**Kick-off: crystal-mounting six-axis robot arm**

We are to build a bench-mounted six-axis robot arm, with its gripper. It takes frozen protein crystals on their pins out of liquid nitrogen and seats them on an X-ray goniometer. The customer leases measuring stations to laboratories. Units are shipped often, set up by strangers and knocked about. Plan for 120 a year.

What it must do:
- Carry 3 kg at the tool flange and stand 90 N there in any direction.
- Pick up and set down pins 350 to 550 mm from the waist axis and 200 to 400 mm above the bench, with the tool upright.
- Swing half a turn in 1.5 s, before the crystal warms.
- Return to a taught point within ±0.1 mm.
- Grip a pin base by its 9.6 mm neck at −196 °C. Between neighbouring pins there is room for a tool 14 mm across over its lowest 50 mm.
- If the tip is pushed aside, start to yield below 10 N and stop the robot.
- Hold still when power fails, with every axis releasable by itself.

What it must fit:
- A bench pad 230 mm square, with four M10 screws on a 140 mm square.
- Tool flange to ISO 9409-1-31.5-4-M5.
- The existing cabinet: 200 V three-phase for motors, 24 V and 5 V for the rest. There is no compressed air.

What the lease trade asks:
- Two people can lift it: 40 kg at most.
- No supply cable outside the arm between base and wrist.
- No motor change may disturb the base's alignment, and a spare gripper goes on already adjusted.

Factory cost should stay under 15,000 dollars, with tooling spread over the first 240 arms.

We have machining, sheet-metal, welding and assembly shops, and regular suppliers for castings, forgings, extrusions, mouldings, formed and printed plastics, springs, coatings, electronics and drives.

---

**1. Put the shoulder where the work is**

The tool hangs 281 mm below the wrist centre: 95 to the flange and 186 of gripper. The wrist therefore works 481 to 681 above the bench. I put the shoulder axis 150 forward of the waist and 460 up, with a 240 upper arm and a forearm of 275, offset 80. From shoulder to wrist the arm spans 240 + √(275² + 80²) = 526. The farthest corner needs 457. The nearest needs 201, and the elbow folds to 169.

Standing directly on the bench, the base would put the shoulder at 280. The far corner would then be √(400² + 401²) = 566 away, out of reach. A longer arm would cure that but load waist and shoulder more. A 180 high riser, 200 square, adds no load to any joint and fits the pad.

**2. Gear without backlash**

A planetary gearhead with 3 arcminutes of play moves the tool 0.48 mm at 550 mm radius. Strain wave units have practically none, so all six axes use them, each with its own crossed roller bearing.

I estimate 5 kg each for upper arm and elbow, 3 for the forearm and 2 for the wrist, and put the payload's centre 50 mm beyond the flange. Needs at full stretch, against rated and peak torque in N m:

| Axis | Need | Rated / peak |
|---|---|---|
| J1 | 5 kg m² × 3.49 rad/s / 0.25 s = 70 | 87 / 204 |
| J2 | 9.81 × (5×0.12 + 5×0.24 + 3×0.40 + 2×0.53 + 3×0.67) = 60 | 87 / 204 |
| J3 | 9.81 × (3×0.17 + 2×0.29 + 3×0.43) = 23 | 31 / 70 |
| J4, J5 | 9.81 × (3×0.145 + 2×0.03) = 4.9 | 31 / 70 and 11 / 29 |
| J6 | load 50 mm off axis: 1.5 | 8.9 / 26 |

With 90 N at the flange instead of the payload, J2 sees 96, J3 45 and J5 about 9, all below peak. Sideways, it puts 90 × 0.77 = 69 on J1. J2's 204 N m peak puts about 204,000 / (22 × 4 × 105) = 22 MPa into the right arm even if only its two side walls count, which is low for A356.

**3. Keep the cables inside**

J1 and J2 have 400 W motors beside their axes, with 24:36 belts and 100:1 units. This leaves J1's centre free for the harness. J3 and J4 use hollow-shaft motors of 200 and 150 W, directly on 100:1 units. J5 has a 50 W motor, a 24:30 belt and an 80:1 unit; J6 has the same motor and unit without a belt.

At the elbow the harness is 13 thick. A guard tube in J3's 15 mm motor bore would leave only 12. So the upper arm has two sides: the right one is bolted to both reducers and carries the torque, and the left one runs in ball bearings on journals bored 50 and 42. The harness passes there, beside the 12 mm tie rods. A one-sided arm would be lighter, but would leave no such path and would hang the elbow from one bearing.

Through J4 the harness is 10 thick and runs in a 12 bore guard tube. Guard tubes keep it off the fast shafts, and a clip holds it on every link.

**4. Let the waist motor out downward**

The J1 motor hangs shaft-up in a box behind the base. It overlaps the riser by about 15 mm, so the riser has a notch 86 wide for the 80 square motor. With the box cover and four screws out, the motor comes down while the base stays bolted and dowelled.

**5. Stop the heavy axes in metal and rubber**

J1 has a 16 mm pin with a urethane bumper, which meets a steel tongue bolted into the base. J2 and J3 have pins of 12 and 8 mm in arc grooves, with a buffer at each end 3° past the controller's limit. Each joint's motor has a spring-applied brake on its own 24 V line.

**6. A gripper slim enough for the dewar**

Side jaws need room to open between the pins. A collet doesn't: its four fingers are 12 across and stand 55 clear of the sleeve. The mouth is bored 9.8 for the 9.6 neck. With no air supply, a 12 mm gear motor turns an M4 screw, which draws a collar with four rollers over the fingers' taper. The 3.4 stroke takes 3.4 / 0.7 = 4.9 turns, or 1.2 s. The rollers and, in the model, the collet are spring-hard stainless 301, which loses toughness in liquid nitrogen. The collet must change to aged A286, which stays tough; the rollers, loaded in compression, are to be tested cold.

**7. Give way before the goniometer does**

Six springs press the tool plate on a ring with about 45 N. A sideways push at the tip, 154 below that seat, tips the plate over its rim, 29 from the axis, at (45 + 3) × 29 / 154 = 9 N; the 3 N are the tool's own weight. The plate rides on a spherical bearing whose bush slides on a fixed shaft, so a knock from any side lifts the bush. One sensor sees that and opens the stop circuit.

The gripper sits on a dovetail adapter that stays on the flange. Three set screws draw it home, so a spare goes on as a tried unit.

**8. Tooling for 240 arms**

The base milled from solid would need a block of about 310 × 224 × 122, or 23 kg. Die-casting tools for six large castings would weigh heavily on each of 240 arms. Sand casting needs only patterns and core boxes.

**Making**

- *Base, shoulder, both arm sides, elbow, forearm:* A356, sand cast, then milled. They have about 5 mm walls, 1.5° draft and 1.5 mm of stock. The arm sides are open tubs and need no core.
- *Riser:* 6061 tube and laser-cut plates, welded, then tapped and reamed.
- *Wrist and J6 housings:* 6061, milled and turned; too small to repay patterns.
- *Shoulder lid, elbow hood, forearm covers:* moulded ABS. One mould serves both forearm covers.
- *Upper arm covers:* vacuum-formed ABS, plain shells on cheap tools.
- *Wrist cap:* sintered PA12, for its nut traps and tongues without a mould.
- *Flat plates and covers:* laser-cut aluminium; the J5 motor plate is steel. The J2 bracket is milled angle and the stop block milled steel.
- *Pulleys, adapters, trunnion, guard flanges, gripper bodies:* turned 6061. Guard tubes are sawn.
- *Tie rods, tool flange, tool adapter, guide shaft, hanger, leadscrew:* stainless 303, turned.
- *Collar, slide bush, stop sleeve:* phosphor bronze, to run on steel. Collet and rollers are turned, and the collet is then slotted.
- *Buffers:* milled TPU. The tube bush is acetal, the insulating disc phenolic, the springs stainless wire, the two circuit boards FR4.
- *Bought:* motors, reducers, three belts, four ball bearings, gear motor, spherical bearing, sensors, connectors and screws.

**Assembly**

1. Weld the riser. Fit the J1 unit, belt, motor plate, connectors and the harness's lower end to the base, close its floor, bolt it down, and raise the motor into the slack belt.
2. Press the output dowels into the bare links over an anvil, so no reducer bearing takes the force.
3. Bolt on the shoulder, J2 drive, right arm and elbow with its two drives.
4. Slide the left arm into its bearings; add the right closing plate and the tie rods. Draw the harness up to the elbow and clip it, then close the left side.
5. Add forearm, wrist, J5 and J6 drives and flange.
6. Draw the harness on to the wrist and clip it, tension the belts, master the axes and close the covers.
7. Build and try the gripper on the bench, then fit it to its adapter.

**Check against the brief**

- *3 kg and 90 N:* drives met on the torques above; tilting load on the reducers' bearings to be worked out, proof load to be tested.
- *Working zone:* met, 201 to 457 needed against 169 to 526.
- *Half turn:* met by calculation, 180/200 + 0.25 = 1.15 s. The waist turns ±160°, so 40° behind it stays closed.
- *±0.1 mm:* to be tested.
- *Pin and dewar:* size met, 12 across over 55 against 14 over 50; grip in the cold to be tested.
- *Yielding:* to be tested; 9 N by calculation, before friction. If the test reaches 10, the springs must be softer. Five degrees give only 13 mm at the tip, so approaches to the goniometer must be slow; that speed is to be tested.
- *Power failure:* a brake and release line on each axis; holding to be tested.
- *Pad, flange, supplies:* met; the riser is 200 square on the 230 pad, with M10 threads on 140, the flange has four M5 on 31.5, and all runs on 200, 24 and 5 V. Higher up, the base's rear box overhangs the pad by 85 and its plugs by 197; the buyer must say whether that room is free.
- *Mass:* 33 kg on estimate, against 40; the first arm is to be weighed.
- *Cables:* met. Two short tool leads do loop outside, below the wrist cap.
- *Service:* met for the motors. J1's motor leaves from below, and all the others sit above the base. The gripper changes on three set screws and two plugs; how closely a spare's tip repeats is to be measured.
- *Shipping and set-up:* the two base plugs differ in size, so strangers can't swap them. Resistance to knocks isn't shown; a packed arm must be drop-tested.
- *Cost:* not costed; quotes must be summed against the 15,000 dollars. Sand castings, the shared cover mould and formed arm covers serve it.

Still open: the motors are special short frames, which a maker must confirm. The J1 motor is 74 long, with 76.5 from its flange to the cover seat, so a catalogue motor a quarter longer wouldn't fit. J4 to J6 rely on the controller for their limits, so with its brake freed an axis can be turned until cables suffer; hard stops must be added. The first castings must be sectioned for voids.

design.py (build123d, millimetres) builds the pieces and their assembly, and ends with product, the parts list, where each made piece names the folder of its shop programs. Its other words: bodies: what moves as one, the first standing still; joins: how the copies of a body hold; joints: a tree, each at 0 in the pose drawn; stops: copies that meet at the end of a range; couples: gears, screws, belts and cables; followers: pushed along until they touch; springs: their two ends; cables: drawn only; order: each copy with the way it comes from, and how far; show: about six seconds of the product at work; stands: false if it is held, hung or bolted down; mounted: what a wall, door or bench holds; limbs: a latch, tab or flap that bends as part of its piece; yearly: how many are made in a year; spec: the ratings, loads, sizes and flows of such a product; drives: what moves each axis; tools: tool points with their payload; unit: two parts of one bought reducer or screw. Part 1 of 5:

FILE: design.py
"""Crystal-mounting six-axis robot arm, with its riser and collet gripper.

Each link has a frame of its own: x forward, y to the robot's left, z up.
"""

import math
from dataclasses import dataclass, replace
from functools import cache

from build123d import *


X, Y, Z = Vector(1, 0, 0), Vector(0, 1, 0), Vector(0, 0, 1)
UP, DOWN = (Align.CENTER, Align.CENTER, Align.MIN), (Align.CENTER, Align.CENTER, Align.MAX)
CUT = Mode.SUBTRACT
SIDES = (-1, 1)

# Axes
J2_X, J2_Z = 150, 280
UPPER_ARM, ELBOW_OFFSET, FOREARM, FLANGE_DROP = 240, 80, 275, 95
WAIST_POSE, LEAN = 90, 17.5
J2_LIMITS, J3_LIMITS = (-80, 160), (-75, 70)  # from upright, and from square to the upper arm

# Shop standards
PITCH = {1.6: 0.35, 2: 0.4, 3: 0.5, 4: 0.7, 5: 0.8, 6: 1, 8: 1.25, 10: 1.5}
TAP_DRILL = {1.6: 1.25, 2: 1.6, 3: 2.5, 4: 3.3, 5: 4.2, 6: 5, 8: 6.8, 10: 8.5}
CLEAR = {1.6: 1.8, 2: 2.4, 3: 3.4, 4: 4.5, 5: 5.5, 6: 6.6, 8: 9}
WALL, DRAFT, STOCK, BLEND = 5, 1.5, 1.5, 3  # of the castings
LEAD_IN, PLAY, PRESS, RING_FIT = 0.5, 0.04, 0.06, 0.02  # on seats and spigots, and in the bearings' housings
DOWEL_FIT, DOWEL_END_GAP = 0.02, 0.5  # a dowel's hole is so much under size to hold it, or over to slip on; room at its end in a blind hole
KEYS = {2: (8, 1.2, 1), 3: (6, 1.8, 1.4), 5: (10, 3, 2.3)}  # DIN 6885 A, by width: length, depth in the shaft and in the hub
WASHERS = {4: (4.3, 9, 0.8), 5: (5.3, 10, 1)}  # ISO 7089

# Riser
RISER, RISER_H, RISER_WALL, RISER_R = 200, 180, 6, 4
RISER_TOP_T, RISER_FOOT_T, RISER_TOP_HOLE, RISER_HOLE, BENCH_BOLTS = 12, 10, 120, 150, 140
NOTCH_X, NOTCH_Y, NOTCH_DROP, NOTCH_R = -81, 43, 82, 10  # under the base's box, the way down for the J1 motor

# Base
FOOT, FOOT_H, FOOT_R, RELIEF_W, RELIEF_H = 198, 30, 10, 80, 3
DRUM_R, RIM_R, RIM_Z, BASE_H = 104, 112, 102, 122
BOX_X, BOX_Y, BOX_TOP, BOX_WALL = -200, 62, 120, 8
DECK_Z, DECK_T, DECK_R, TROUGH_R = 110, 8, 57, 106
FLOOR_Z, FLOOR_T, FLOOR_R, LIP_T, HATCH_R, HATCH_Y, HATCH_X = 6, 1.5, 91, 8, 79, 52, -186
WINDOW_Y, WINDOW_Z = 48, (16, 108)
BASE_BOLTS, BASE_BOLT_Z, SOCKET_Y, SOCKET_Z, PANEL_T = 170, 23, 22, (38, 87), 4
STOP_X, STOP_W, STOP_T = 110, 88, 4
STOP_TONGUE, STOP_REACH, STOP_Z, STOP_SEAT, STOP_BOSS_Z = 16, 64, 105, 10.5, 88
STOP_PIN, STOP_PIN_R, BUMPER = (16, 40), 85, (38, 12)

# Shoulder
DISC_Z, DISC_TOP = BASE_H + 1, 143
CONE_R, CONE_TOP_R, CONE_TOP = 101, 93, 201
SHOULDER_Y, BARREL_R, BARREL_Y = 75, 62, 80.5
TAIL_R, TAIL_Z = 107, (168, 186)
CHIN, ROOF, ROOF_DROP = 37, 30, 58  # slopes of underside and top; the top passes so far from J2
LID_T, LID_REAR, LID_END, LID_RIM, LID_SEAT = 4, -260, -40, 8, 2.5
OPENING_S, OPENING_Y = (-215, -52), 62  # along the roof, from J2
SHELF_DROP, SHELF_Y, SHELF_L, HUB_T, J1_HUB_T, SHOULDER_FLOOR_T = 11, -46, 92, 8, 12, 6

# Upper arm
ARM_R2, ARM_R3, ARM_BACK_R, ARM_FRONT_R = 65, 50, 520, 450
ARM_Y, ARM_RIM_Y = 82, 104
COVER_T, COVER_SEAM, COVER_KNEE, COVER_Y, COVER_BEVEL, COVER_CREASE = 2.5, 0.4, 112, 126, 17, 38
DIMPLE_D, DIMPLE_Y, CLAMP_X, CLAMP_Z = 14, 120.5, 18, 144
ARM_PLATE_T, ARM_PLATE_INSET, POST_D, POST_INSET = 4, 3.6, 10, 10.5
POST_PLACES = ((0, 0.2, 0.68, 1), (0.25, 0.5, 0.75), (0, 0.3, 0.8, 1), (0.25, 0.5, 0.75))  # along the four arcs of the outline
TIE_D, JOURNAL_BORES, BELL_MOUTH, FLOAT = 12, (50, 42), 3, 1
ARM_PIN_L, ARM_PIN_OUT, GROOVE_DEPTH, GROOVE_FLOOR_T, BUFFER_L, BUFFER_H, OVERTRAVEL = 40, 20, 20, 3, 30, 18, 3  # end stops

# Elbow
ELBOW_BARREL_R, ELBOW_Y, ELBOW_FRONT, ELBOW_REAR, ELBOW_TOP = 47, 56, 36, -134, 144
HOOD_X, HOOD_Z, HOOD_T, HOOD_GAP, HOOD_LEAN, HOOD_ARC = 22, 42, 2.5, 0.6, 0.6, ((-60, 132), (-134, 84))
RING_R, RING_X = 54, 58
ADAPTER_X, ADAPTER_D, ADAPTER_BOSS_D, ADAPTER_PCD, ELBOW_WALL_X, LUG_Y = 27, 100, 78, 92, 17, 45
J3_FLANGE_T, J3_BODY_D, J3_ROOM_D, J3_WEB_T, BULKHEAD_T = 10, 64, 57, 8, 8

# Forearm
NECK_X, CHEEK_X, CHEEK_Y, CHEEK_H, CHEEK_R, FORK_Y, FORK_X = 76, 107, 53, 46, 43, 38, 190
BLUE_RIM, BLUE_Y, BLUE_RAMP, BLUE_SLOPE, BLUE_T, BLUE_BOSS_R, BLUE_BOSS_Y, BLUE_SEAT = 2, 70, 16, 5, 2, 29, 73, 4
SKIRT_BORE, ACCESS_D, TRUNNION_PILOT, TRUNNION_D, TRUNNION_T = 96, 64, 54, 68, 3

# Wrist
WRIST, WRIST_CORNER, WRIST_BOTTOM, WRIST_TOP = 72, 6, -59, 31
WRIST_ROOM, WRIST_ROOM_R, WRIST_BOLTS = (58, 52), 7, 59
CAP_TOP, CAP_R, CAP_T, NOSE_X, NOSE_Y, NOSE_TOP, DSUB_X = 71, 9, 2.5, 60, 25, 51, 50
CAP_SCREW_Z, LOCK_SCREW_Z = -6, -53
J6_PLATE_Z, J6_SKIRT_D, J6_SKIRT_Z = -67, 70, -88
FLANGE_D, FLANGE_BORE, FLANGE_PCD, FLANGE_SPIGOT = 40, 20, 31.5, 2.5  # ISO 9409-1-31.5-4-M5

# Gripper, down from the flange's face
SHELL_D, SHELL_BORE, SHELL_TOP, SHELL_ROOF, SHELL_Z, RING_T, RING_BORE = 68, 60, 3, -11.5, -32, 3.5, 51
DOVETAIL_D, DOVETAIL_Z, DOVETAIL_LAND, DOVETAIL_ANGLE, PILOT_D, GRUB, GRUB_Z, LEDGE_BORE = 52, (-4, 2), 0.8, 30, 12, (4, 8), -1, 54
BALL_BORE, BALL_Z, BALL_SEAT_D, BALL_W, BALL_SEAT_W, RETREAT, TILT = 17, -28, 30, 14, 10, 5.5, 5  # spherical bearing GE17
GUIDE_D, SLIDE_HEAD_D, SLIDE_TOP, KEY_PIN, KEY_PIN_Z, KEY_PIN_PLAY, KEY_FLARE = 14, 22, -15, (4, 8), -26, 0.1, 12
SPRING_D, SPRING_WIRE, SPRING_COILS, SPRING_FREE, SPRING_PCD, SPRING_Z = 7, 0.8, 10, 25, 48, (-28, -8)
PLATE_TOP, PLATE_BOSS_R, PLATE_RIM_Z, PLATE_NOSE_D, PLATE_NOSE_Z, STACK_D, STACK_PCD = -23, 19, -25, 42, -52, 30, 24.8
STACK_Z = (-41, -44, -46.5, -49.5, -52.5)  # motor mount, insulating disc, hanger, collet
GEARMOTOR_D, GEARMOTOR_Z, MOUNT_END, THRUST_Z, THRUST_D, HANGER_D, HANGER_BORE, HANGER_END = 12, (-49, -87), -88.5, (-97, -101), 9, 16, 14, -102.2
FLEX_D, FLEX_BORE, TAPER_Z, TIP_D, TIP_BORE, TIP_Z, MOUTH = 18.4, 16.8, (-104, -126), 12, 7.5, -186, (9.8, 4.5)
SLOT_W, SLOT_Z, FLEX_SLOT_W, WEB_SLOT_W, WEB_SLOT_END = 1.5, (-70, -100), 7, 2.5, -128.5
COLLAR_D, COLLAR_BORE, COLLAR_Z, NUT_D, NUT_Z, WEB_T, STROKE = 25.5, 15.6, (-119, -127.5), 6.2, -138, 0.9, 3.4
ROLLER_D, ROLLER_W, ROLLER_R, ROLLER_PIN, WINDOW = 5.5, 2.8, 9.3, 2, (3.4, 6.5)
SLEEVE_D, SLEEVE_END_D, SLEEVE_BORE, SLEEVE_Z, SLEEVE_T = 33, 30, 27, -130.5, 2
OVERRUN, END_PLAY, STOP_SLEEVE_D = 0.2, 0.1, 6  # the collar's hard stops lie so far past the ends of its stroke
COLLAR_SENSOR, KEY_GAP, PRONG_Y, PRONG_LEAD_IN, PEG_D, PEG_R = (5, 12), 0.1, 6.5, 0.7, 2, 10
LEAD_D, LEAD_END, FOAM_D, FOAM_L, OUTLET, BUSH_D, GLAND_D = 4, -126, 6, 16, 45, 4, 6



@dataclass(frozen=True)
class Reducer:
    """A strain wave unit. z = 0 is the back of its flange; the output faces +z."""
    d: float
    flange: float
    case_pcd: float
    out_d: float
    length: float
    out_pcd: float
    boss_d: float
    pilot_d: float
    pilot: float
    shaft_d: float
    bore: float
    shaft_end: float
    screw: int
    case_screws: int
    out_screws: int
    ratio: int
    dowel: tuple
    shoulder: float
    key: int = 0
    set_screw_z: float = 0

    @property
    def key_seat(self):
        return key_floor(self.key, self.shaft_d, self.shoulder - 1 - KEYS[self.key][0] / 2, Y)


@dataclass(frozen=True)
class Motor:
    """A servo motor with brake and encoder. z = 0 is its flange's face; the shaft points to +z."""
    size: float
    flange: float
    pcd: float
    screw: int
    pilot_d: float
    body_d: float
    stator: float
    brake: float
    length: float
    cap_d: float
    shaft_d: float
    shaft: float
    collar: float
    key: int = 0
    bore: float = 0
    radial: bool = True
    face_tapped: bool = False

    @property
    def key_seat(self):
        return key_floor(self.key, self.shaft_d, self.shaft - 1.5 - KEYS[self.key][0] / 2, -X)

    @property
    def socket(self):
        """The face that the two plugs go into."""
        if self.radial:
            return Plane((self.cap_d / 2 + 3, 0, -(self.brake + self.length) / 2), x_dir=Y, z_dir=X)
        return Plane((0, 0, -self.length), x_dir=Y, z_dir=-Z)

    @property
    def plugs(self):
        """Power and brake first, then the encoder."""
        return [self.socket.location * Pos(plug.place, 0) for plug in PLUGS]


@dataclass(frozen=True)
class Plug:
    body: tuple
    nose: tuple
    place: float


@dataclass(frozen=True)
class Pulley:
    """An HTD pulley, its flange on z = 0."""
    pitch: int
    teeth: int
    bore: float
    set_length: float
    key: int
    hub: float = 0

    root_r = property(lambda p: {5: 1.65, 3: 0.95}[p.pitch])  # the HTD groove, for belt teeth of R 1.53 and R 0.86
    tip_r = property(lambda p: {5: 0.5, 3: 0.3}[p.pitch])
    groove_depth = property(lambda p: {5: 2.2, 3: 1.28}[p.pitch])
    flange = property(lambda p: {5: 1.5, 3: 1}[p.pitch])
    width = property(lambda p: {5: 12, 3: 8}[p.pitch])
    screw = property(lambda p: {5: 4, 3: 3}[p.pitch])
    keyway = property(lambda p: p.bore / 2 + KEYS[p.key][2])
    pitch_r = property(lambda p: p.pitch * p.teeth / math.tau)
    r = property(lambda p: p.pitch_r - {5: 0.57, 3: 0.38}[p.pitch])
    middle = property(lambda p: (p.flange + p.width) / 2)


def key_floor(size, d, z, way):
    """The floor of a key's seat in a shaft along z."""
    return Plane(way * (d / 2 - KEYS[size][1]) + Z * z, x_dir=Z, z_dir=way)


def centres(belt_length, small, large):
    """The distance between two pulleys under a stock belt."""
    free = belt_length - math.pi * (small.pitch_r + large.pitch_r)
    return round((free + math.sqrt(free ** 2 - 8 * (large.pitch_r - small.pitch_r) ** 2)) / 4, 1)


LARGE = Reducer(110, 22, 102, 90, 38, 77, 60, 80, 7, 38, 29, -21, 4, 12, 16, 100, (4, 10), -8.5, 5)  # size 25, J1 and J2
MEDIUM = Reducer(80, 18, 74, 64, 32, 54, 45, 60, 6, 25, 19, -22, 3, 12, 16, 100, (3, 8), -6.5, 0, -15)  # size 17, J3 and J4
FLAT = Reducer(62, 11, 56, 48, 23, 40, 20, 44, 3, 14, 8, -12, 3, 8, 8, 80, (3, 8), -3.5, 3, -9)  # flat size 17, J5 and J6
M400 = Motor(80, 8, 90, 5, 70, 80, 44, 60, 74, 44, 14, 18, 5.5, 5)
HOLLOW = Motor(60, 6, 70, 4, 50, 60, 42, 58, 72, 44, 19, 16, 4, bore=15)
M200 = replace(HOLLOW, pcd=48, pilot_d=36, face_tapped=True)
M50 = Motor(40, 5, 46, 3, 30, 39, 44, 64, 80, 34, 8, 14, 3, 2, radial=False)
PLUGS = Plug((13, 9, 6), (10, 7, 4), -6), Plug((9, 6, 6), (7, 4, 3), 9)
P24, P36 = Pulley(5, 24, 14, 8, M400.key), Pulley(5, 36, 38, 6, LARGE.key)
S24, S30 = Pulley(3, 24, 8, 5, M50.key, 2.5), Pulley(3, 30, FLAT.shaft_d, 5, FLAT.key)
BELTS = {"J1": (400, P24, P36), "J2": (375, P24, P36), "J5": (339, S24, S30)}
J1_SPAN, J2_SPAN, J5_SPAN = (centres(*stage) for stage in BELTS.values())
J2_BEARING, J3_BEARING, J5_BEARING = (60, 78, 10), (50, 65, 7), (40, 52, 7)
GUARD_25, GUARD_17 = (25, 22, 73), (14, 12, 139)  # cable tubes: outside, bore, length
GUARD_TOP, MOUTH_BUSH_L = 0.5, 2
GUARD_BOND, GUARD_PLAY = 0.2, 0.3  # the tubes are left as extruded: room for the epoxy in their flanges, and to turn in J4's bush once that is pressed in
TAIL_BUSH = (19, 6, 3)  # bore, spigot, lip
TUBE_BUSH_D, TUBE_BUSH_L, BELL_D, BELL_BORE, BELL_L, BELL_R, BELL_SEAT = 16, 5, 22, 11.5, 8, 4, 3  # at the far end of J4's tube
GROOVE_FLANK = 7  # of the pulleys' teeth, in degrees
LARGE_PLATE_T, J5_PLATE_T, ADJUST, BOSS_H, SHAFT_FLAT, SHAFT_STEP = 6, 3, 3, 3, 0.5, 1.5


# ---------------------------------------------------------------- Planes and holes

def polar(r, angle, x=0, y=0):
    return x + r * math.cos(math.radians(angle)), y + r * math.sin(math.radians(angle))


def ring_of(pcd, count, start=None):
    """Spots on a bolt circle; unless told, they straddle the axes."""
    start = 180 / count if start is None else start
    return tuple(polar(pcd / 2, start + 360 * k / count) for k in range(count))


def grid(xs, ys):
    return tuple((x, y) for x in xs for y in ys)


def about(middle, half):
    return middle - half, middle + half


def facing(way, x=0, y=0, z=0):
    """The plane through a point that faces that way."""
    return Plane((x, y, z), x_dir=Y if abs(way.X) > 0.9 else X, z_dir=way)


def flipped(plane):
    return Plane(plane.origin, x_dir=plane.x_dir, z_dir=-plane.z_dir)


@dataclass(frozen=True)
class Holes:
    """Like holes that start on a plane and go against its normal. A tapped one has its thread's size and depth, and its pitch if that is fine."""
    plane: Plane
    spots: tuple
    d: float
    depth: float
    tapped: bool = False
    through: bool = False
    fine: float = 0
    pointed: bool = False

    @property
    def mouths(self):
        return [self.plane.from_local_coords(spot) for spot in self.spots]

    @property
    def drilled(self):
        return self.depth + (2.5 * PITCH[self.d] if self.tapped and not self.through else 0)

    def seats(self, lift=0):
        """Where the screws' heads bear, over a piece of that thickness."""
        return [self.plane.location * Pos(x, y, lift) for x, y in self.spots]

    def clearing(self, thickness):
        """The clearance holes of the piece that these threads hold."""
        return Holes(self.plane.offset(thickness), self.spots, CLEAR[self.d], thickness, through=True)


def tapped(plane, spots, size, depth, through=False):
    return Holes(plane, spots, size, depth, True, through)


def case_threads(unit, seat, depth, through=True):
    return tapped(seat, ring_of(unit.case_pcd, unit.case_screws), unit.screw, depth, through)


def output_threads(unit, seat=Plane.XY):
    return tapped(seat.offset(unit.length), ring_of(unit.out_pcd, unit.out_screws), unit.screw, 2.5 * unit.screw)


def motor_threads(motor, face, depth, through=True):
    return tapped(flipped(face), ring_of(motor.pcd, 4), motor.screw, depth, through)


def set_screw_hole(pulley):
    return tapped(facing(-X, -pulley.r, 0, pulley.middle), ((0, 0),), pulley.screw, pulley.r - pulley.bore / 2 + 1, True)


def dowel_spot(unit):
    return ((-unit.out_pcd / 2, 0),)


def clocking_hole(unit, seat, hub):
    """In the driven link. The dowel is pressed in to half its length, and slips into the reducer's output."""
    return Holes(flipped(seat.offset(unit.length)), dowel_spot(unit), unit.dowel[0] - DOWEL_FIT, hub, through=True)


def gauge_hole(spot, way):
    return Holes(Plane(spot, z_dir=way), ((0, 0),), 3, 2, pointed=True)


@dataclass(frozen=True)
class Clip:
    """A P-clip whose screw stands on the plane's origin; the bundle runs along the plane's x, on the +y side of the screw."""
    plane: Plane
    d: float
    screw: int = 4

    reach = property(lambda c: c.d / 2 + c.screw + 1)
    height = property(lambda c: c.d / 2 + CLIP_T + 0.2)
    thread = property(lambda c: tapped(c.plane, ((0, 0),), c.screw, 7))

    def at(self, x):
        """A point in the middle of the bundle."""
        return self.plane.from_local_coords((x, self.reach, self.height))


@dataclass(frozen=True)
class EndStop:
    """A pin that runs in an arc groove in a barrel's end, with a buffer at each end. The sweep is the pin's between the controller's limits, about the face's normal."""
    face: Plane
    r: float
    pin: int
    groove: float
    buffer: float
    sweep: tuple

    def turn(self, length):
        return math.degrees(length / self.r)

    @property
    def fronts(self):
        """The angles of the buffers' faces."""
        return [end + side * (OVERTRAVEL + self.turn(self.pin / 2)) for side, end in zip(SIDES, self.sweep)]

    @property
    def seats(self):
        return [self.face.offset(BUFFER_H / 2 - GROOVE_DEPTH).location * Rot(0, 0, front) * Rot(flip, 0, 0) for front, flip in zip(self.fronts, (180, 0))]


CENTRE = ((0, 0),)
ROOF_UP, ROOF_ALONG = Vector(0, 0, 1).rotate(Axis.Y, -ROOF), X.rotate(Axis.Y, -ROOF)
ROOF_PLANE = Plane(Vector(J2_X, 0, J2_Z) + ROOF_UP * (ROOF_DROP - LID_T), x_dir=ROOF_ALONG, z_dir=ROOF_UP)

# Seats of the reducers, in the link that carries the case and in the one that is driven
J2_SEAT_Y, J3_SEAT_Y, J4_SEAT_X, J5_SEAT_Y, J6_SEAT_Z = -48, -54, 35, -54, -62
J1_SEAT = facing(Z, z=DECK_Z)
J2_SEAT, J2_OUT = facing(-Y, J2_X, J2_SEAT_Y, J2_Z), facing(-Y, y=J2_SEAT_Y)
J3_SEAT, J3_OUT = Plane((0, J3_SEAT_Y, 0), x_dir=Z - X, z_dir=-Y), facing(-Y, 0, J3_SEAT_Y, UPPER_ARM)
J4_SEAT, J4_OUT = facing(X, J4_SEAT_X, 0, ELBOW_OFFSET), facing(X, J4_SEAT_X)
J5_SEAT, J5_OUT = facing(Y, FOREARM, J5_SEAT_Y), facing(Y, y=J5_SEAT_Y)
J6_SEAT = facing(-Z, z=J6_SEAT_Z)
HUB_Z, FOREARM_HUB_X, WRIST_HUB_Y = DECK_Z + LARGE.length, J4_SEAT_X + MEDIUM.length, J5_SEAT_Y + FLAT.length
MEDIUM_HUB_T, WRIST_HUB_T = 6, 5

# Faces of the motors' flanges
J1_MOTOR = Plane((-J1_SPAN, 0, 82.5), x_dir=-X, z_dir=Z)
J2_MOTOR = Plane(Vector(J2_X, -20.5, J2_Z) - ROOF_ALONG * J2_SPAN, x_dir=ROOF_ALONG, z_dir=-Y)
HOLLOW_MOTOR_Z, J6_MOTOR_Z = MEDIUM.shaft_end - HOLLOW.collar, FLAT.shaft_end - M50.collar
J3_MOTOR = J3_SEAT.offset(HOLLOW_MOTOR_Z)
J4_TURN = Rot(0, 0, 180)  # of the drive in its seat: the plugs look to the right
J4_MOTOR = Plane(J4_SEAT.offset(HOLLOW_MOTOR_Z).location * J4_TURN)
J5_MOTOR = Plane((FOREARM - J5_SPAN, -CHEEK_Y, 0), x_dir=X, z_dir=-Y)
J6_MOTOR = J6_SEAT.offset(J6_MOTOR_Z)

# Riser and base
BENCH_THREADS = tapped(facing(Z, z=RISER_FOOT_T), grid(*[about(0, BENCH_BOLTS / 2)] * 2), 10, RISER_FOOT_T, True)
BASE_THREADS = tapped(Plane.XY, grid(*[about(0, BASE_BOLTS / 2)] * 2), 8, RISER_TOP_T, True)
DOWEL_SPOTS = ((60, 88), (-60, 88))
RISER_DOWELS = Holes(Plane.XY, DOWEL_SPOTS, 5.98, RISER_TOP_T, through=True)
BASE_DOWELS = Holes(facing(-Z), tuple((x, -y) for x, y in DOWEL_SPOTS), 6.02, 10)
BASE_BOLT_HOLES = BASE_THREADS.clearing(BASE_BOLT_Z)
BASE_BOLT_SEATS = Holes(facing(Z, z=FOOT_H + 2), BASE_THREADS.spots, 15, FOOT_H + 2 - BASE_BOLT_Z)
J1_CASE = case_threads(LARGE, J1_SEAT, DECK_T)
J1_PLATE_SLOTS, J1_PLATE_Y = grid((-19, 28), about(0, 46.5)), HATCH_Y - 0.5  # all four lie behind the riser, where a key reaches them
J1_PLATE_THREADS = tapped(flipped(J1_MOTOR.offset(LARGE_PLATE_T)), J1_PLATE_SLOTS, 4, 10)
FLOOR_THREADS = tapped(facing(-Z, z=FLOOR_Z), (*ring_of(170, 4), (85, 0)), 4, LIP_T + 2)
BOX_COVER_THREADS = replace(FLOOR_THREADS, spots=grid((-180, -125), about(0, 56.5)))
PANEL_THREADS = tapped(facing(-X, BOX_X, 0, sum(WINDOW_Z) / 2), grid(about(0, 53.5), about(0, 44)), 4, BOX_WALL, True)
STOP_THREADS = tapped(facing(X, STOP_X, 0, BASE_H - 7), grid(about(0, 35), (0,)), 4, 7)
TONGUE_THREADS = tapped(facing(Z, z=STOP_Z), grid((72, 87), (0,)), 6, STOP_Z - STOP_BOSS_Z, True)
TONGUE_SEATS = Holes(facing(Z, z=BASE_H), TONGUE_THREADS.spots, 11, BASE_H - STOP_Z - STOP_SEAT)
PANEL = Plane((BOX_X, 0, 0), x_dir=Y, z_dir=X)
POWER_SHELL, SIGNAL_SHELL = SHELLS = (42, 50.8, 39.7, 44.5, 41.3), (36, 44, 35, 38, 35.3)  # MIL-DTL-5015, shells 28 and 24: panel hole, flange, bolts, thread, rear barrel
SOCKET_THREADS = tapped(flipped(PANEL.offset(-PANEL_T)), tuple(spot for z, shell in zip(SOCKET_Z, SHELLS) for spot in grid(about(SOCKET_Y, shell[2] / 2), about(-z, shell[2] / 2))), 3, PANEL_T, True)
BASE_BOARD, BASE_BOARD_AT, BASE_BOARD_HOLES, SPACER_H, BOARD_T = (44, 62), (-24, 52), grid(about(0, 18), about(0, 27)), 5, 1.6
ENCODER_HEADERS, TRUNK_HEADER, BATTERY_HEADER = tuple((-7, 7.5 * k - 22) for k in range(6)), (15, -4), (0, 26)
BOARD_THREADS = tapped(Plane(PANEL.from_local_coords(BASE_BOARD_AT), x_dir=Y, z_dir=X), BASE_BOARD_HOLES, 3, PANEL_T, True)
EARTH_THREAD, LUG_T, LUG_L = tapped(Plane((BOX_X, -3, 97), x_dir=Z.rotate(Axis.X, 15), z_dir=X), CENTRE, 4, PANEL_T, True), 1, 12
# The earth bar hangs on a bare pad under the box's roof; its ways look forward
EARTH_BAR, EARTH_WAYS, EARTH_WAY_D, EARTH_BAR_BOLTS, TOOTHED_WASHER = (8, 84), tuple(7 * k for k in range(-4, 5)), 3.5, grid((0,), about(0, 37)), (4.3, 8, 0.5)
EARTH_BAR_THREADS = tapped(facing(-Z, -180, 10, 106), EARTH_BAR_BOLTS, 4, 7)

# Shoulder
J1_BOLTS, J1_DOWEL = output_threads(LARGE, J1_SEAT).clearing(J1_HUB_T), clocking_hole(LARGE, J1_SEAT, J1_HUB_T)
J2_CASE = case_threads(LARGE, J2_SEAT, HUB_T)
STOP_PIN_HOLE = Holes(facing(-Z, z=DISC_Z), ((-STOP_PIN_R, 0),), STOP_PIN[0] - 0.02, STOP_PIN[1] - BUMPER[1])
LID_THREADS = tapped(ROOF_PLANE, grid((-204, -62), about(0, 67)), 4, LID_RIM, True)
SHELF_THREADS = tapped(ROOF_PLANE.offset(-SHELF_DROP), grid((-J2_SPAN, *about(-J2_SPAN, 28)), (-53,)), 5, HUB_T, True)

# Upper arm
J2_BOLTS, J2_DOWEL = output_threads(LARGE, J2_OUT).clearing(HUB_T), clocking_hole(LARGE, J2_OUT, HUB_T)
J3_BOLTS, J3_DOWEL = output_threads(MEDIUM, J3_OUT).clearing(MEDIUM_HUB_T), clocking_hole(MEDIUM, J3_OUT, MEDIUM_HUB_T)
CLAMP_THREADS = tapped(facing(Y, 0, ARM_Y + WALL, CLAMP_Z), grid(about(0, CLAMP_X), (0,)), 4, WALL, True)
COVER_HOLES = {side: Holes(facing(Y * side, y=side * DIMPLE_Y), ((0, 0), (0, -side * UPPER_ARM)), CLEAR[4], COVER_T, through=True) for side in SIDES}
TIE_END = DIMPLE_Y - COVER_T

# The left arm's pins meet their buffers 3 degrees past the controller's limits. A buffer stops the loaded arm and its drive from full speed in 8 mm,
# and has room beside and above it to bulge; at J2's back end the elbow's barrel is then still clear of the lid
J2_FACE, J3_FACE = facing(Y, J2_X, BARREL_Y, J2_Z), facing(Y, y=BARREL_Y)
J2_STOP = EndStop(J2_FACE, 49.5, 12, 14, 12, (90 + J2_LIMITS[0], 90 + J2_LIMITS[1]))
J3_STOP = EndStop(J3_FACE, 40, 8, 8.6, 7.4, (-90 - J3_LIMITS[1], -90 - J3_LIMITS[0]))
END_WALL_Y = BARREL_Y - GROOVE_DEPTH - GROOVE_FLOOR_T
ARM_PIN_HOLES = [Holes(facing(-Y, y=ARM_Y), ((0, z),), stop.pin - 0.02, ARM_RIM_Y - ARM_Y, through=True) for stop, z in ((J2_STOP, -J2_STOP.r), (J3_STOP, UPPER_ARM + J3_STOP.r))]

# Elbow and forearm
J3_CASE = case_threads(MEDIUM, J3_SEAT.offset(-J3_FLANGE_T), BULKHEAD_T)
J3_MOTOR_THREADS = tapped(Plane.XY, ring_of(M200.pcd, 4), M200.screw, 8)
J3_ADAPTER_HOLES = [case_threads(MEDIUM, Plane.XY.offset(-J3_FLANGE_T), 0).clearing(J3_FLANGE_T), replace(J3_MOTOR_THREADS, plane=Plane.XY.offset(HOLLOW_MOTOR_Z)).clearing(J3_WEB_T)]
J3_KEY_HOLE = Holes(facing(X, J3_BODY_D / 2, 0, MEDIUM.set_screw_z), CENTRE, 5, 5, through=True)
J4_BOLTS, J4_DOWEL = output_threads(MEDIUM, J4_OUT).clearing(MEDIUM_HUB_T), clocking_hole(MEDIUM, J4_OUT, MEDIUM_HUB_T)
ADAPTER_T = J4_SEAT_X - ADAPTER_X
ADAPTER_THREADS = tapped(J4_SEAT.offset(-ADAPTER_T), ring_of(ADAPTER_PCD, 6, 0), 3, ADAPTER_X - ELBOW_WALL_X, True)
ADAPTER_HOLES = [case_threads(MEDIUM, Plane.XY, 8, False), motor_threads(HOLLOW, Plane.XY.offset(HOLLOW_MOTOR_Z), 8, False),
                 Holes(Plane.XY, ADAPTER_THREADS.spots, CLEAR[3], ADAPTER_T, through=True)]
ADAPTER_KEY_HOLE = Holes(facing(X, ADAPTER_BOSS_D / 2, 0, MEDIUM.set_screw_z), CENTRE, 5, 15, through=True)
HOOD_SPOTS = ((15, 132), (15, 53), (-115, 87))
LUG_TOPS = [round(ELBOW_Y - HOOD_T - (z + 4 - HOOD_Z) * math.tan(math.radians(HOOD_LEAN)), 2) for _, z in HOOD_SPOTS]
HOOD_THREADS = [tapped(facing(Y * side, x, side * y, z), CENTRE, 3, y - LUG_Y, True) for side in SIDES for (x, z), y in zip(HOOD_SPOTS, LUG_TOPS)]
HOOD_HOLES = [holes.clearing(HOOD_T + 0.07) for holes in HOOD_THREADS]
J5_CASE = tapped(flipped(J5_SEAT.offset(FLAT.flange)), ring_of(FLAT.case_pcd, FLAT.case_screws), 3, -J5_SEAT_Y - FLAT.flange - FORK_Y, True)
J5_PLATE_SLOTS = grid(about(0, 13), about(0, 28))
J5_PLATE_THREADS = tapped(J5_MOTOR, J5_PLATE_SLOTS, 3, 7, True)
MOTOR_WINDOW, CABLE_WINDOW, CHEEK_POCKET = ((122, 170), 22), ((118, 178), 27), ((196, 234), 27)
TRUNNION_THREADS = tapped(facing(Y, FOREARM, CHEEK_Y), ring_of(61, 4), 3, 8)
BLUE_SPOTS = (*grid((174,), about(0, 38)), *grid((256,), about(0, 37)))
BLUE_THREADS = {side: tapped(facing(Y * side, y=side * CHEEK_Y), BLUE_SPOTS, 3, 7) for side in SIDES}

# Wrist
J5_BOLTS, J5_DOWEL = output_threads(FLAT, J5_OUT).clearing(WRIST_HUB_T), clocking_hole(FLAT, J5_OUT, WRIST_HUB_T)
J6_PLATE_THREADS = tapped(facing(-Z, z=WRIST_BOTTOM), grid(*[about(0, WRIST_BOLTS / 2)] * 2), 3, 8)
J6_PLATE_SEAT = 4.5
J6_CASE = case_threads(FLAT, J6_SEAT, 6, False)
J6_MOTOR_THREADS = motor_threads(M50, J6_MOTOR, 6, False)
LOCK_THREAD = tapped(facing(X, FLAT.d / 2, 0, LOCK_SCREW_Z), CENTRE, 4, (FLAT.d - M50.pilot_d) / 2 + 1, True)
WRIST_WALL = (WRIST - WRIST_ROOM[0]) / 2
LOCK_HOLE = Holes(facing(X, WRIST / 2, 0, LOCK_SCREW_Z), CENTRE, CLEAR[4], WRIST_WALL, through=True)
CAP_HOLES = {side: Holes(facing(X * side, side * WRIST / 2, 0, CAP_SCREW_Z), CENTRE, CLEAR[3], WRIST_WALL, through=True) for side in SIDES}
DSUB_HOLES = Holes(facing(-Z, DSUB_X, 0, WRIST_TOP), grid((0,), about(0, 33.3 / 2)), 3.2, CAP_T)
DSUB_CUTOUT, DSUB_REAR, DSUB_NUT = (11.6, 29), (10.7, 27.5, 4.5), (4.75, 1.6)  # D-sub, shell A, mounted from the front; its screwlocks' nuts
WRIST_BOARD, WRIST_BOARD_Z, WRIST_BOARD_HOLES = (44, 42), 61, ((18, 17), (-18, -17))
SUPPLY_HEADER, TOOL_HEADER = (10, -16), (17, 0)
WRIST_BOARD_PILOTS = Holes(facing(-Z, z=WRIST_BOARD_Z), WRIST_BOARD_HOLES, 2.3, 8.5)
FLANGE_T, FLANGE_SEAT = FLANGE_DROP + J6_SEAT_Z - FLAT.length, 3.5
FLANGE_THREADS = tapped(facing(-Z), ring_of(FLANGE_PCD, 4), 5, FLANGE_T, True)
FLANGE_DOWEL, FLANGE_DOWEL_L = Holes(facing(-Z), ((FLANGE_PCD / 2, 0),), 5, 7), 14
J6_DOWEL = Holes(facing(Z, z=FLANGE_T), dowel_spot(FLAT), FLAT.dowel[0] - DOWEL_FIT, FLAT.dowel[1] / 2 + DOWEL_END_GAP)
FLANGE_SEATS = Holes(facing(-Z), ring_of(FLAT.out_pcd, FLAT.out_screws), 6, FLANGE_T - FLANGE_SEAT)
FLANGE_BOLTS = Holes(facing(-Z, z=FLANGE_T - FLANGE_SEAT), FLANGE_SEATS.spots, CLEAR[3], FLANGE_SEAT, through=True)

# Gripper
OUTLET_WAY, SENSOR_WAY, CLIP_WAY = X.rotate(Axis.Z, OUTLET), X.rotate(Axis.Z, 30), X.rotate(Axis.Z, 80)
LEDGE_Z = PLATE_RIM_Z + RETREAT
HEAD_ROOMS = Holes(facing(Z, z=DOVETAIL_Z[0]), FLANGE_THREADS.spots, 9, DOVETAIL_Z[0] - SHELL_ROOF, through=True)
# The shell's dowel hole is blind: its floor keeps the dowel in the flange
SHELL_DOWEL = Holes(HEAD_ROOMS.plane, FLANGE_DOWEL.spots, FLANGE_DOWEL.d + 0.02, FLANGE_DOWEL_L - FLANGE_DOWEL.depth + DOVETAIL_Z[0] + DOWEL_END_GAP)
DOVETAIL_BOLTS, DOVETAIL_DOWEL = FLANGE_THREADS.clearing(-DOVETAIL_Z[0]), replace(SHELL_DOWEL, plane=Plane.XY, depth=-DOVETAIL_Z[0], through=True)
SHELL_POCKETS = Holes(facing(-Z, z=LEDGE_Z), ring_of(SPRING_PCD, 6, 0), SPRING_D + 0.5, SPRING_Z[1] - LEDGE_Z)
PLATE_POCKETS = Holes(facing(Z, z=PLATE_RIM_Z), SHELL_POCKETS.spots, SHELL_POCKETS.d, PLATE_RIM_Z - SPRING_Z[0])
RING_THREADS = tapped(facing(-Z, z=SHELL_Z), ring_of((SHELL_D + SHELL_BORE) / 2, 8), 2, 5.5)
STACK_THREADS = tapped(facing(-Z, z=STACK_Z[0]), ring_of(STACK_PCD, 4, 0), 2, 5.5)
SLEEVE_THREADS = tapped(facing(-Z, z=PLATE_NOSE_Z), ring_of(37.2, 4, 0), 2, 5)
GEARMOTOR_THREADS = tapped(facing(-Z, z=GEARMOTOR_Z[1]), grid(about(0, 4.7), (0,)), 1.6, 3.5)


def outlet(r, z, way=OUTLET_WAY):
    """A plane on the gripper's side, where its cables leave."""
    return Plane(way * r + Z * z, x_dir=Z, z_dir=way)


# The collision sensor looks at the edge of the slide bush's head. The plate tips over its rim, so a degree of tilt toward any side lifts the bush 0.5
SENSOR_THREAD = replace(tapped(outlet(SHELL_D / 2, SLIDE_TOP + 0.5, SENSOR_WAY), CENTRE, 4, (SHELL_D - LEDGE_BORE) / 2 + 0.5, True), fine=0.5)
# Three set screws bear on the adapter's dovetail and draw the shell up onto it; with them undone, the whole gripper comes off
GRUB_THREADS = [tapped(outlet(SHELL_D / 2, GRUB_Z, X.rotate(Axis.Z, 120 * k)), CENTRE, GRUB[0], (SHELL_D - DOVETAIL_D) / 2 + 0.3, True) for k in range(3)]
# A pin in the shell's wall stands in the throat of a vee in the plate's rim: it carries the turn of J6, lets the plate lift and tilt, and clocks it again as it seats
KEY_PIN_HOLE = Holes(outlet(SHELL_D / 2, KEY_PIN_Z, Y), CENTRE, KEY_PIN[0] - 0.02, (SHELL_D - SHELL_BORE) / 2 + 0.5, through=True)
PLATE_OUTLET = Holes(outlet(23.2, STACK_Z[0] - BUSH_D / 2 - 0.2), CENTRE, BUSH_D, 9, through=True)
SLEEVE_OUTLET = Holes(outlet(SLEEVE_D / 2, -60), CENTRE, GLAND_D, 4, through=True)
LEAD_SET_SCREW = tapped(facing(X, 3, 0, MOUNT_END - 4.5), CENTRE, 2, 2.5, True)
HANGER_KEY_HOLE = Holes(facing(X, HANGER_D / 2, 0, LEAD_SET_SCREW.plane.origin.Z), CENTRE, 3, 2, through=True)
STOP_SLEEVE_PIN = Holes(facing(X, STOP_SLEEVE_D / 2, 0, HANGER_END - 3), CENTRE, 1.48, STOP_SLEEVE_D, through=True)
# Two opposite flats key the collar in the switch carrier, within 0.9 degrees. A magnet in one faces its Hall switch when the gripper is open, in the other when it is closed
ROLLER_Z, SENSOR_ANGLES, MAGNET, COLLAR_FLAT = sum(COLLAR_Z) / 2, (OUTLET, OUTLET + 180), 2, 10.9
SLEEVE_FLOOR, CARRIER_SEAT = SLEEVE_Z + 1.5, COLLAR_Z[1] - OVERRUN
CARRIER_TOP, HALL_Z = CARRIER_SEAT + COLLAR_SENSOR[1], CARRIER_SEAT + COLLAR_SENSOR[1] / 2
MAGNET_HOLES = [Holes(outlet(COLLAR_FLAT, z, X.rotate(Axis.Z, angle)), CENTRE, MAGNET + 0.1, MAGNET) for angle, z in zip(SENSOR_ANGLES, (HALL_Z, HALL_Z - STROKE))]
PEG_HOLE = Holes(facing(-Z, z=SLEEVE_Z), (polar(PEG_R, -OUTLET - 90),), PEG_D + 0.1, SLEEVE_FLOOR - SLEEVE_Z, through=True)
FOAM_PIN_HOLE = Holes(facing(X, NUT_D / 2, 0, NUT_Z + 3), CENTRE, 1.48, NUT_D, through=True)

# The harness is screwed down on every link, and beside each clip a lug earths the link
CLIP_W, CLIP_T, PAD_R, ELBOW_PAD_R, ELBOW_LUG = 9, 1, 7, 5, 16
POWER_CLIP, ENCODER_CLIP = (Clip(Plane((-62, side * 36, 66), x_dir=X * -side, z_dir=-Z), d) for side, d in ((1, 11.5), (-1, 8)))
FLAT_CLAMP = (15, 28, 4.6)  # beside the J1 motor the cables lie flat on the box's walls, clear of its way down and of the key for its plate's screws
FLAT_CLAMP_SEATS = {side: facing(Y * -side, -129, side * (BOX_Y - WALL), 58) for side in SIDES}
SHOULDER_PAD, ELBOW_PAD = ROOF_PLANE.offset(-113), Plane((-75, 0, 12), x_dir=-Y, z_dir=Z)
SHOULDER_CLIP, SHOULDER_LUG = Clip(SHOULDER_PAD.shift_origin(SHOULDER_PAD.from_local_coords((-62, -12.75))), 15.5), (-4, 30)
SHOULDER_BOSS_D, SHOULDER_BOSS_H = 10, 12  # clip and lug have a boss each, slim enough to freeze with the wall
ARM_CLIP = Clip(Plane(CLAMP_THREADS.mouths[0], x_dir=Z, z_dir=Y), 13)
ELBOW_CLIP = Clip(ELBOW_PAD.shift_origin(ELBOW_PAD.origin + Y * 20), 13)
FOREARM_CLIP = Clip(Plane((FORK_X - 3, CHEEK_Y, 8), x_dir=-X, z_dir=Y), 10)
LEAD_CLIP = Clip(outlet(SHELL_D / 2, -7, CLIP_WAY), 4, 3)
WRIST_CLIP_THREAD, WRIST_CLIP = tapped(facing(Z, 19, 30, WRIST_TOP), CENTRE, 3, 7), (8, 11, 6)  # bore, reach, height
BONDS = {"shoulder": Plane(SHOULDER_CLIP.plane.from_local_coords(SHOULDER_LUG), x_dir=-ROOF_ALONG, z_dir=ROOF_UP), "upper arm": Plane(CLAMP_THREADS.mouths[1], x_dir=-Z, z_dir=Y),
         "elbow": Plane(ELBOW_CLIP.plane.origin - Y * ELBOW_LUG, x_dir=Y, z_dir=Z), "forearm": Plane(FOREARM_CLIP.plane.origin - Z * 14, x_dir=-X, z_dir=Y),
         "wrist": Plane((-20, 30, WRIST_TOP), x_dir=-X, z_dir=Z)}
BOND_THREADS = {link: tapped(seat, CENTRE, 3 if link == "wrist" else 4, 7) for link, seat in BONDS.items()}

J2_GAUGE_WAY = X.rotate(Axis.Y, 50)
ARM_GAUGE_WAYS = J2_GAUGE_WAY.rotate(Axis.Y, LEAN), -X.rotate(Axis.Y, LEAN)
GAUGE_HOLES = {
    "base": [gauge_hole((0, -RIM_R, BASE_H - 5), -Y)],
    "shoulder": [gauge_hole((-RIM_R, 0, DISC_Z + 5), -X), gauge_hole(Vector(J2_X, SHOULDER_Y - 5, J2_Z) + J2_GAUGE_WAY * (BARREL_R + 0.2), J2_GAUGE_WAY)],
    "upper arm": [gauge_hole(Vector(0, ARM_Y + 4, z) + way * (r + 0.6), way) for z, r, way in zip((0, UPPER_ARM), (ARM_R2, ARM_R3), ARM_GAUGE_WAYS)],
    "elbow": [replace(gauge_hole((-ELBOW_BARREL_R - 0.4, BARREL_Y - 10, 0), -X), depth=WALL, pointed=False, through=True), gauge_hole((HOOD_X + 6, ELBOW_Y, ELBOW_OFFSET), Y)],
    "forearm": [gauge_hole((RING_X + 6, RING_R, 0), Y), gauge_hole((FOREARM, CHEEK_Y - 7, -CHEEK_R - 0.3), -Z)],
    "wrist": [gauge_hole((0, WRIST / 2, WRIST_BOTTOM + 8), Y), gauge_hole((-WRIST / 2, 0, WRIST_BOTTOM + 8), -X)],
    "flange": [gauge_hole((-SHELL_D / 2, 0, -4), -X)],
}


# ---------------------------------------------------------------- Features

def drill(*tables):
    for holes in tables:
        with Locations(*holes.seats()):
            Cylinder(holes.d / 2, holes.depth, align=DOWN, mode=CUT)
            if holes.drilled > holes.depth:
                Cylinder(TAP_DRILL[holes.d] / 2, holes.drilled, align=DOWN, mode=CUT)
            if holes.pointed:
                with Locations((0, 0, -holes.depth)):
                    Cone(0, holes.d / 2, 0.3 * holes.d, align=DOWN, mode=CUT)


def half_section(profile, plane=Plane.XY):
    """The section of a round body about the plane's normal, from (radius, height) corners."""
    with BuildSketch(Plane(plane.origin, x_dir=plane.x_dir, z_dir=-plane.y_dir)) as section:
        with BuildLine():
            Polyline(*profile, close=True)
        make_face()
    return section.sketch


def lathe(profile, plane=Plane.XY, mode=Mode.ADD):
    revolve(half_section(profile, plane), Axis(plane.origin, plane.z_dir), mode=mode)


def annulus(bore, d, low, high):
    return [(bore / 2, low), (d / 2, low), (d / 2, high), (bore / 2, high)]


def bore(plane, d, depth):
    """A seat with its lead-in, from the plane inward."""
    lathe([(0, 0), (d / 2 + LEAD_IN, 0), (d / 2, -LEAD_IN), (d / 2, -depth), (0, -depth)], plane, CUT)


def rod(d, start, end, mode=Mode.ADD):
    way = Vector(end) - Vector(start)
    with Locations(Plane(start, z_dir=way)):
        Cylinder(d / 2, way.length, align=UP, mode=mode)


def block(xs, ys, zs, mode=Mode.ADD, plane=Plane.XY):
    with Locations(plane.location * Pos(sum(xs) / 2, sum(ys) / 2, sum(zs) / 2)):
        Box(abs(xs[1] - xs[0]), abs(ys[1] - ys[0]), abs(zs[1] - zs[0]), mode=mode)


def rounded(plane, xs, ys, radius):
    with BuildSketch(plane) as outline:
        with Locations((sum(xs) / 2, sum(ys) / 2)):
            RectangleRounded(abs(xs[1] - xs[0]), abs(ys[1] - ys[0]), radius)
    return outline.sketch


def key_outline(size, plane):
    with BuildSketch(plane) as outline:
        SlotOverall(KEYS[size][0], size)
    return outline.sketch

def groove_floor(stop):
    first, last = (front + side * stop.turn(BUFFER_L - stop.groove / 2) for side, front in zip(SIDES, stop.fronts))
    with BuildSketch(stop.face.offset(-GROOVE_DEPTH)) as outline:
        with BuildLine(mode=Mode.PRIVATE):
            path = CenterArc((0, 0), stop.r, first, last - first)
        SlotArc(path, stop.groove)
    return outline.sketch


def side_view(xs, zs):
    with BuildSketch(Plane.XZ) as view:
        with Locations((sum(xs) / 2, sum(zs) / 2)):
            Rectangle(xs[1] - xs[0], zs[1] - zs[0])
    return view.sketch


def crowned(view, half_width, mode=Mode.ADD):
    """A side view drawn out both ways from the parting plane y = 0, with draft."""
    with BuildPart() as halves:
        extrude(view, half_width, dir=Y)
        draft(halves.faces() - halves.faces().filter_by(Plane.XZ), Plane.ZX, DRAFT)
        mirror(about=Plane.XZ)
    add(halves.part, mode=mode)


def crown(half_width):
    return half_width * math.tan(math.radians(DRAFT))


def hollow_edges(part):
    """Where two bodies of a casting meet, and a blend belongs."""
    sides = {}
    for face in part.faces():
        for edge in face.edges():
            sides.setdefault(edge, []).append(face.normal_at(edge @ 0.5))
    return ShapeList(edge for edge, (a, *b) in sides.items() if b and (a - b[0]).length > 0.15 and part.is_inside(edge @ 0.5 + (a - b[0]).normalized() * 0.2))


# ---------------------------------------------------------------- Skins: the outside of each link

@cache
def base_skin():
    with BuildPart() as skin:
        lathe([(0, 0), (DRUM_R, 0), (DRUM_R, RIM_Z), (0, RIM_Z)])
        crowned(side_view((-FOOT, FOOT / 2 + 1), (-9, BASE_H)), FOOT / 2, Mode.INTERSECT)
        with BuildPart():
            crowned(side_view(about(0, FOOT / 2 + 1), (-9, FOOT_H + 1.5)), FOOT / 2)
            fillet(edges().filter_by(lambda e: abs(e.center().Y) > FOOT / 2 - 1 and abs(e.center().X) > FOOT / 3), FOOT_R)
            split(bisect_by=Plane.XY)
        lathe([(0, RIM_Z - 9), (DRUM_R - 9, RIM_Z - 4), (RIM_R - 1, RIM_Z), (RIM_R, RIM_Z + 1), (RIM_R, BASE_H), (0, BASE_H)])
        with BuildPart():
            crowned(side_view((BOX_X - 9, 0), (-9, BOX_TOP + 1)), BOX_Y)
            fillet(edges().filter_by(Axis.X).filter_by(lambda e: abs(e.center().Y) > 1).group_by(Axis.Z)[-1], 3)
            block((BOX_X, 0), about(0, FOOT), (FLOOR_Z, BASE_H), Mode.INTERSECT)
        fillet(hollow_edges(skin.part).filter_by(lambda e: e.center().X < FOOT / 2 - 9 and e.center().Z > FLOOR_Z + 1), BLEND)
        with BuildPart():
            crowned(side_view((DRUM_R - 20, STOP_X + 9), (RIM_Z - 1, BASE_H + 9)), STOP_W / 2 + 1)
            block((0, STOP_X), about(0, FOOT), (0, BASE_H), Mode.INTERSECT)
    return skin.part


def shoulder_side_view(inset):
    """The sloping body and its barrel, at the parting plane."""
    radius, drop, low, rear = BARREL_R + crown(SHOULDER_Y) - inset, ROOF_DROP + crown(SHOULDER_Y) - inset, DISC_Z + 8, -RIM_R - 9
    chin, roof = polar(radius, CHIN - 90, J2_X, J2_Z), polar(drop, ROOF + 90, J2_X, J2_Z)
    crest = polar(-math.sqrt(radius ** 2 - drop ** 2), ROOF, *roof)
    with BuildSketch(Plane.XZ) as view:
        with BuildLine():
            ThreePointArc(crest, (J2_X + radius, J2_Z), chin)
            Polyline(chin, polar((low - chin[1]) / math.sin(math.radians(CHIN)), CHIN, *chin), (rear, low),
                     polar((rear - roof[0]) / math.cos(math.radians(ROOF)), ROOF, *roof), crest)
        make_face()
    return view.sketch


@cache
def shoulder_skin(inset=0):
    """With an inset, the room inside it."""
    with BuildPart() as skin:
        crowned(shoulder_side_view(inset), SHOULDER_Y - inset)
        fillet(skin.faces().filter_by(Plane.XZ).edges().filter_by(lambda e: e.center().X > J2_X - 40), 3)
        with BuildPart(mode=CUT):
            neck = CONE_R - 6 - inset
            lathe([(neck, DISC_Z), (neck, TAIL_Z[0] - 3), (TAIL_R - inset, TAIL_Z[1]), (TAIL_R - inset, J2_Z), (2 * RIM_R, J2_Z), (2 * RIM_R, DISC_Z)])
            split(bisect_by=Plane.YZ, keep=Keep.BOTTOM)
        with BuildPart():
            lathe([(0, DISC_Z + 9), (CONE_R + 1.5 - inset, DISC_Z + 9), (CONE_TOP_R - inset, CONE_TOP - inset), (0, CONE_TOP + 4 - inset)])
            fillet(edges().filter_by(GeomType.CIRCLE).sort_by(Axis.Z)[-1], 8 - inset)
            crowned(shoulder_side_view(inset + 0.5), RIM_R, Mode.INTERSECT)
        if not inset:
            fillet(hollow_edges(skin.part).filter_by(lambda e: abs(e.center().Y) > SHOULDER_Y - 5), BLEND)
        with BuildPart():
            lathe([(0, DISC_Z), (RIM_R - inset, DISC_Z), (RIM_R - inset, DISC_TOP - 1 - inset), (0, DISC_TOP + 4 - inset)])
            fillet(edges().filter_by(GeomType.CIRCLE).sort_by(Axis.Z)[-1], 2)
        if not inset:
            with BuildPart():
                lathe([(0, DISC_TOP - 3), (CONE_R + BLEND + 1, DISC_TOP - 3), (CONE_R + BLEND + 1, DISC_TOP + 4), (0, DISC_TOP + 4)])
                with Locations((0, 0, DISC_TOP + BLEND)):
                    Torus(CONE_R + BLEND + 0.5, BLEND + 1, mode=CUT)
                crowned(shoulder_side_view(0.7), RIM_R, Mode.INTERSECT)
            lathe([(0, -BARREL_Y), (BARREL_R - 0.7, -BARREL_Y), (BARREL_R - 0.3, 10 - BARREL_Y), (BARREL_R - 0.3, BARREL_Y - 10), (BARREL_R - 0.7, BARREL_Y), (0, BARREL_Y)], facing(Y, J2_X, 0, J2_Z))
    return skin.part


def arm_arcs(inset):
    """The bowed outline of the upper arm as four tangent arcs (start, middle, end, radius), in x and z."""
    def centre(a, b):
        z = (a * a - b * b + UPPER_ARM ** 2) / (2 * UPPER_ARM)
        return Vector(math.sqrt(a * a - z * z), z)

    low, high, r2, r3 = Vector(0, 0), Vector(0, UPPER_ARM), ARM_R2 - inset, ARM_R3 - inset
    back, front = centre(ARM_BACK_R - ARM_R2, ARM_BACK_R - ARM_R3), centre(ARM_FRONT_R + ARM_R2, ARM_FRONT_R + ARM_R3)
    a, b = low + (low - back).normalized() * r2, low + (front - low).normalized() * r2
    c, d = high + (front - high).normalized() * r3, high + (high - back).normalized() * r3
    return [(a, low - Y * r2, b, r2), (b, front - X * (ARM_FRONT_R + inset), c, -ARM_FRONT_R - inset),
            (c, high + Y * r3, d, r3), (d, back - X * (ARM_BACK_R - inset), a, ARM_BACK_R - inset)]


def arm_outline(inset, y):
    with BuildSketch(Plane.XZ.offset(-y)) as outline:
        with BuildLine():
            for start, middle, end, _ in arm_arcs(inset):
                ThreePointArc(start, middle, end)
        make_face()
    return outline.sketch


@cache
def arm_cover_skin(side, inset=0, rim=ARM_RIM_Y + COVER_SEAM):
    """With an inset, the room inside it."""
    top, knee = COVER_Y - inset, COVER_KNEE - 0.45 * inset
    slope = COVER_BEVEL / (COVER_Y - COVER_KNEE)
    with BuildPart() as skin:
        loft([arm_outline(inset + (rim - ARM_RIM_Y) * 0.07, side * rim), arm_outline(inset + 0.5, side * knee),
              arm_outline(inset + 0.5 + slope * (top + 1 - knee), side * (top + 1))], ruled=True)
        fillet(skin.edges().filter_by(lambda e: abs(side * e.center().Y - knee) < 0.01), 7 - inset)
        with BuildSketch(Plane.YZ):
            with BuildLine():
                Polyline((side * (top - 2), -ARM_R2), (side * top, COVER_CREASE), (side * (top - 1.5), UPPER_ARM + ARM_R3),
                         (side * (top + 9), UPPER_ARM + ARM_R3), (side * (top + 9), -ARM_R2), close=True)
            make_face()
        extrude(amount=2 * ARM_R2, both=True, mode=CUT)
        with Locations(*COVER_HOLES[side].seats(-inset)):
            Cone(DIMPLE_D / 2 - 2 + 0.6 * inset, DIMPLE_D / 2 + 2 + 0.6 * inset, 8, align=UP, mode=CUT)
    return skin.part


def elbow_underside(inset):
    grown = crown(ELBOW_Y) - inset
    return (ELBOW_REAR - grown, HOOD_Z - 14 - 0.6 * grown), polar(ELBOW_BARREL_R - 3 + grown, 255)


def elbow_side_view(inset):
    grown = crown(ELBOW_Y) - inset
    (mid_x, mid_z), (rear_x, rear_z) = HOOD_ARC
    nape, brow = (rear_x - grown, rear_z + 0.4 * grown), (ELBOW_FRONT + grown, ELBOW_TOP + grown)
    with BuildSketch(Plane.XZ) as view:
        with BuildLine():
            Polyline(nape, *elbow_underside(inset), (ELBOW_FRONT + grown, 0), brow)
            ThreePointArc(brow, (mid_x, mid_z + grown), nape)
        make_face()
        fillet(view.vertices(), 10 - inset)
    return view.sketch


@cache
def elbow_body(inset=0):
    """The housing and its hood as one; with an inset, the room inside them."""
    with BuildPart() as body:
        crowned(elbow_side_view(inset), ELBOW_Y - inset)
        fillet(body.faces().filter_by(Plane.XZ).edges(), max(4 - inset, 1.5))
    return body.part


def hood_side(side, inset):
    """The hood's sides lean in, for its mould."""
    return Plane((0, side * (ELBOW_Y - inset), HOOD_Z), z_dir=Y * side + Z * math.tan(math.radians(HOOD_LEAN)))


@cache
def hood_skin(inset=0):
    """With an inset, the room inside it."""
    with BuildPart() as skin:
        crowned(elbow_side_view(inset), ELBOW_Y + 3)
        for side in SIDES:
            split(bisect_by=hood_side(side, inset), keep=Keep.BOTTOM)
        fillet(skin.faces().filter_by(lambda f: abs(f.normal_at().Y) > 0.9).edges(), max(4 - inset, 1.5))
    return skin.part


@cache
def elbow_skin():
    with BuildPart() as skin:
        add(elbow_body())
        lathe([(0, -BARREL_Y), (ELBOW_BARREL_R, -BARREL_Y), (ELBOW_BARREL_R + crown(BARREL_Y), 0), (ELBOW_BARREL_R, BARREL_Y), (0, BARREL_Y)], facing(Y))
        fillet(hollow_edges(skin.part), BLEND)
        rod(2 * RING_R, (HOOD_X + 2, 0, ELBOW_OFFSET), (RING_X - 0.5, 0, ELBOW_OFFSET))
    return skin.part


def cheek_outline(y, inset=0, rear=0, corner=8):
    """The forearm's side: it narrows a little from its square rear to the round about J5."""
    x, high, radius = CHEEK_X + inset + rear, CHEEK_H - inset, CHEEK_R - inset
    taper = math.degrees(math.atan2(CHEEK_H - CHEEK_R, FOREARM - CHEEK_X))
    top, bottom = polar(radius, 90 - taper, FOREARM), polar(radius, taper - 90, FOREARM)
    with BuildSketch(Plane.XZ.offset(-y)) as outline:
        with BuildLine():
            ThreePointArc(bottom, (FOREARM + radius, 0), top)
            Line(top, (x + 5, high))
            ThreePointArc((x + 5, high), (x, 0), (x + 5, -high))
            Line((x + 5, -high), bottom)
        make_face()
        fillet(outline.vertices().group_by(Axis.X)[0], corner)
    return outline.sketch


def neck_section(inset):
    """The forearm's round neck, which runs out between the cheeks."""
    start, end, ring = (FOREARM_HUB_X + MEDIUM_HUB_T if inset else RING_X + 0.5), FORK_X - 6 if inset else FORK_X + 4, RING_R - inset
    with BuildSketch() as section:
        with BuildLine():
            Polyline((end, CHEEK_R - inset), (end, 0), (start, 0), (start, ring), (NECK_X, ring))
            Spline((NECK_X, ring), (CHEEK_X + 8, ring - 2.5), (end, CHEEK_R - inset), tangents=((1, 0), (1, -0.1)))
        make_face()
    return section.sketch


@cache
def forearm_skin(cheek=CHEEK_Y):
    with BuildPart() as skin:
        revolve(neck_section(0), Axis.X)
        with BuildPart():
            loft([cheek_outline(-cheek), cheek_outline(0, -crown(CHEEK_Y), -28, 26), cheek_outline(cheek)], ruled=True)
        with BuildPart(mode=CUT):
            for side in SIDES:
                extrude(cheek_outline(side * cheek, -9, 9), 9, dir=Y * side)
        fillet(hollow_edges(skin.part), BLEND)
    return skin.part


@cache
def blue_cover_skin(inset=0):
    """The left one; with an inset, the room inside it."""
    with BuildPart() as skin:
        loft([cheek_outline(CHEEK_Y, BLUE_RIM + inset, 0.4 * inset, 7 - inset), cheek_outline(BLUE_Y - inset, BLUE_RIM + BLUE_SLOPE + 0.7 * inset, BLUE_RAMP - BLUE_SLOPE, 9 - inset)], ruled=True)
        fillet(skin.faces().sort_by(Axis.Y)[-1].edges(), 5 - inset)
        with Locations(facing(Y, FOREARM, BLUE_Y - inset - 1)):
            Cone(BLUE_BOSS_R + 1 - inset, BLUE_BOSS_R - 3 - inset, BLUE_BOSS_Y - BLUE_Y + 1, align=UP)
    return skin.part


def wrist_outline(z):
    with BuildSketch(Plane.XY.offset(z)) as outline:
        Rectangle(WRIST, WRIST)
        chamfer(outline.vertices(), WRIST_CORNER)
    return outline.sketch
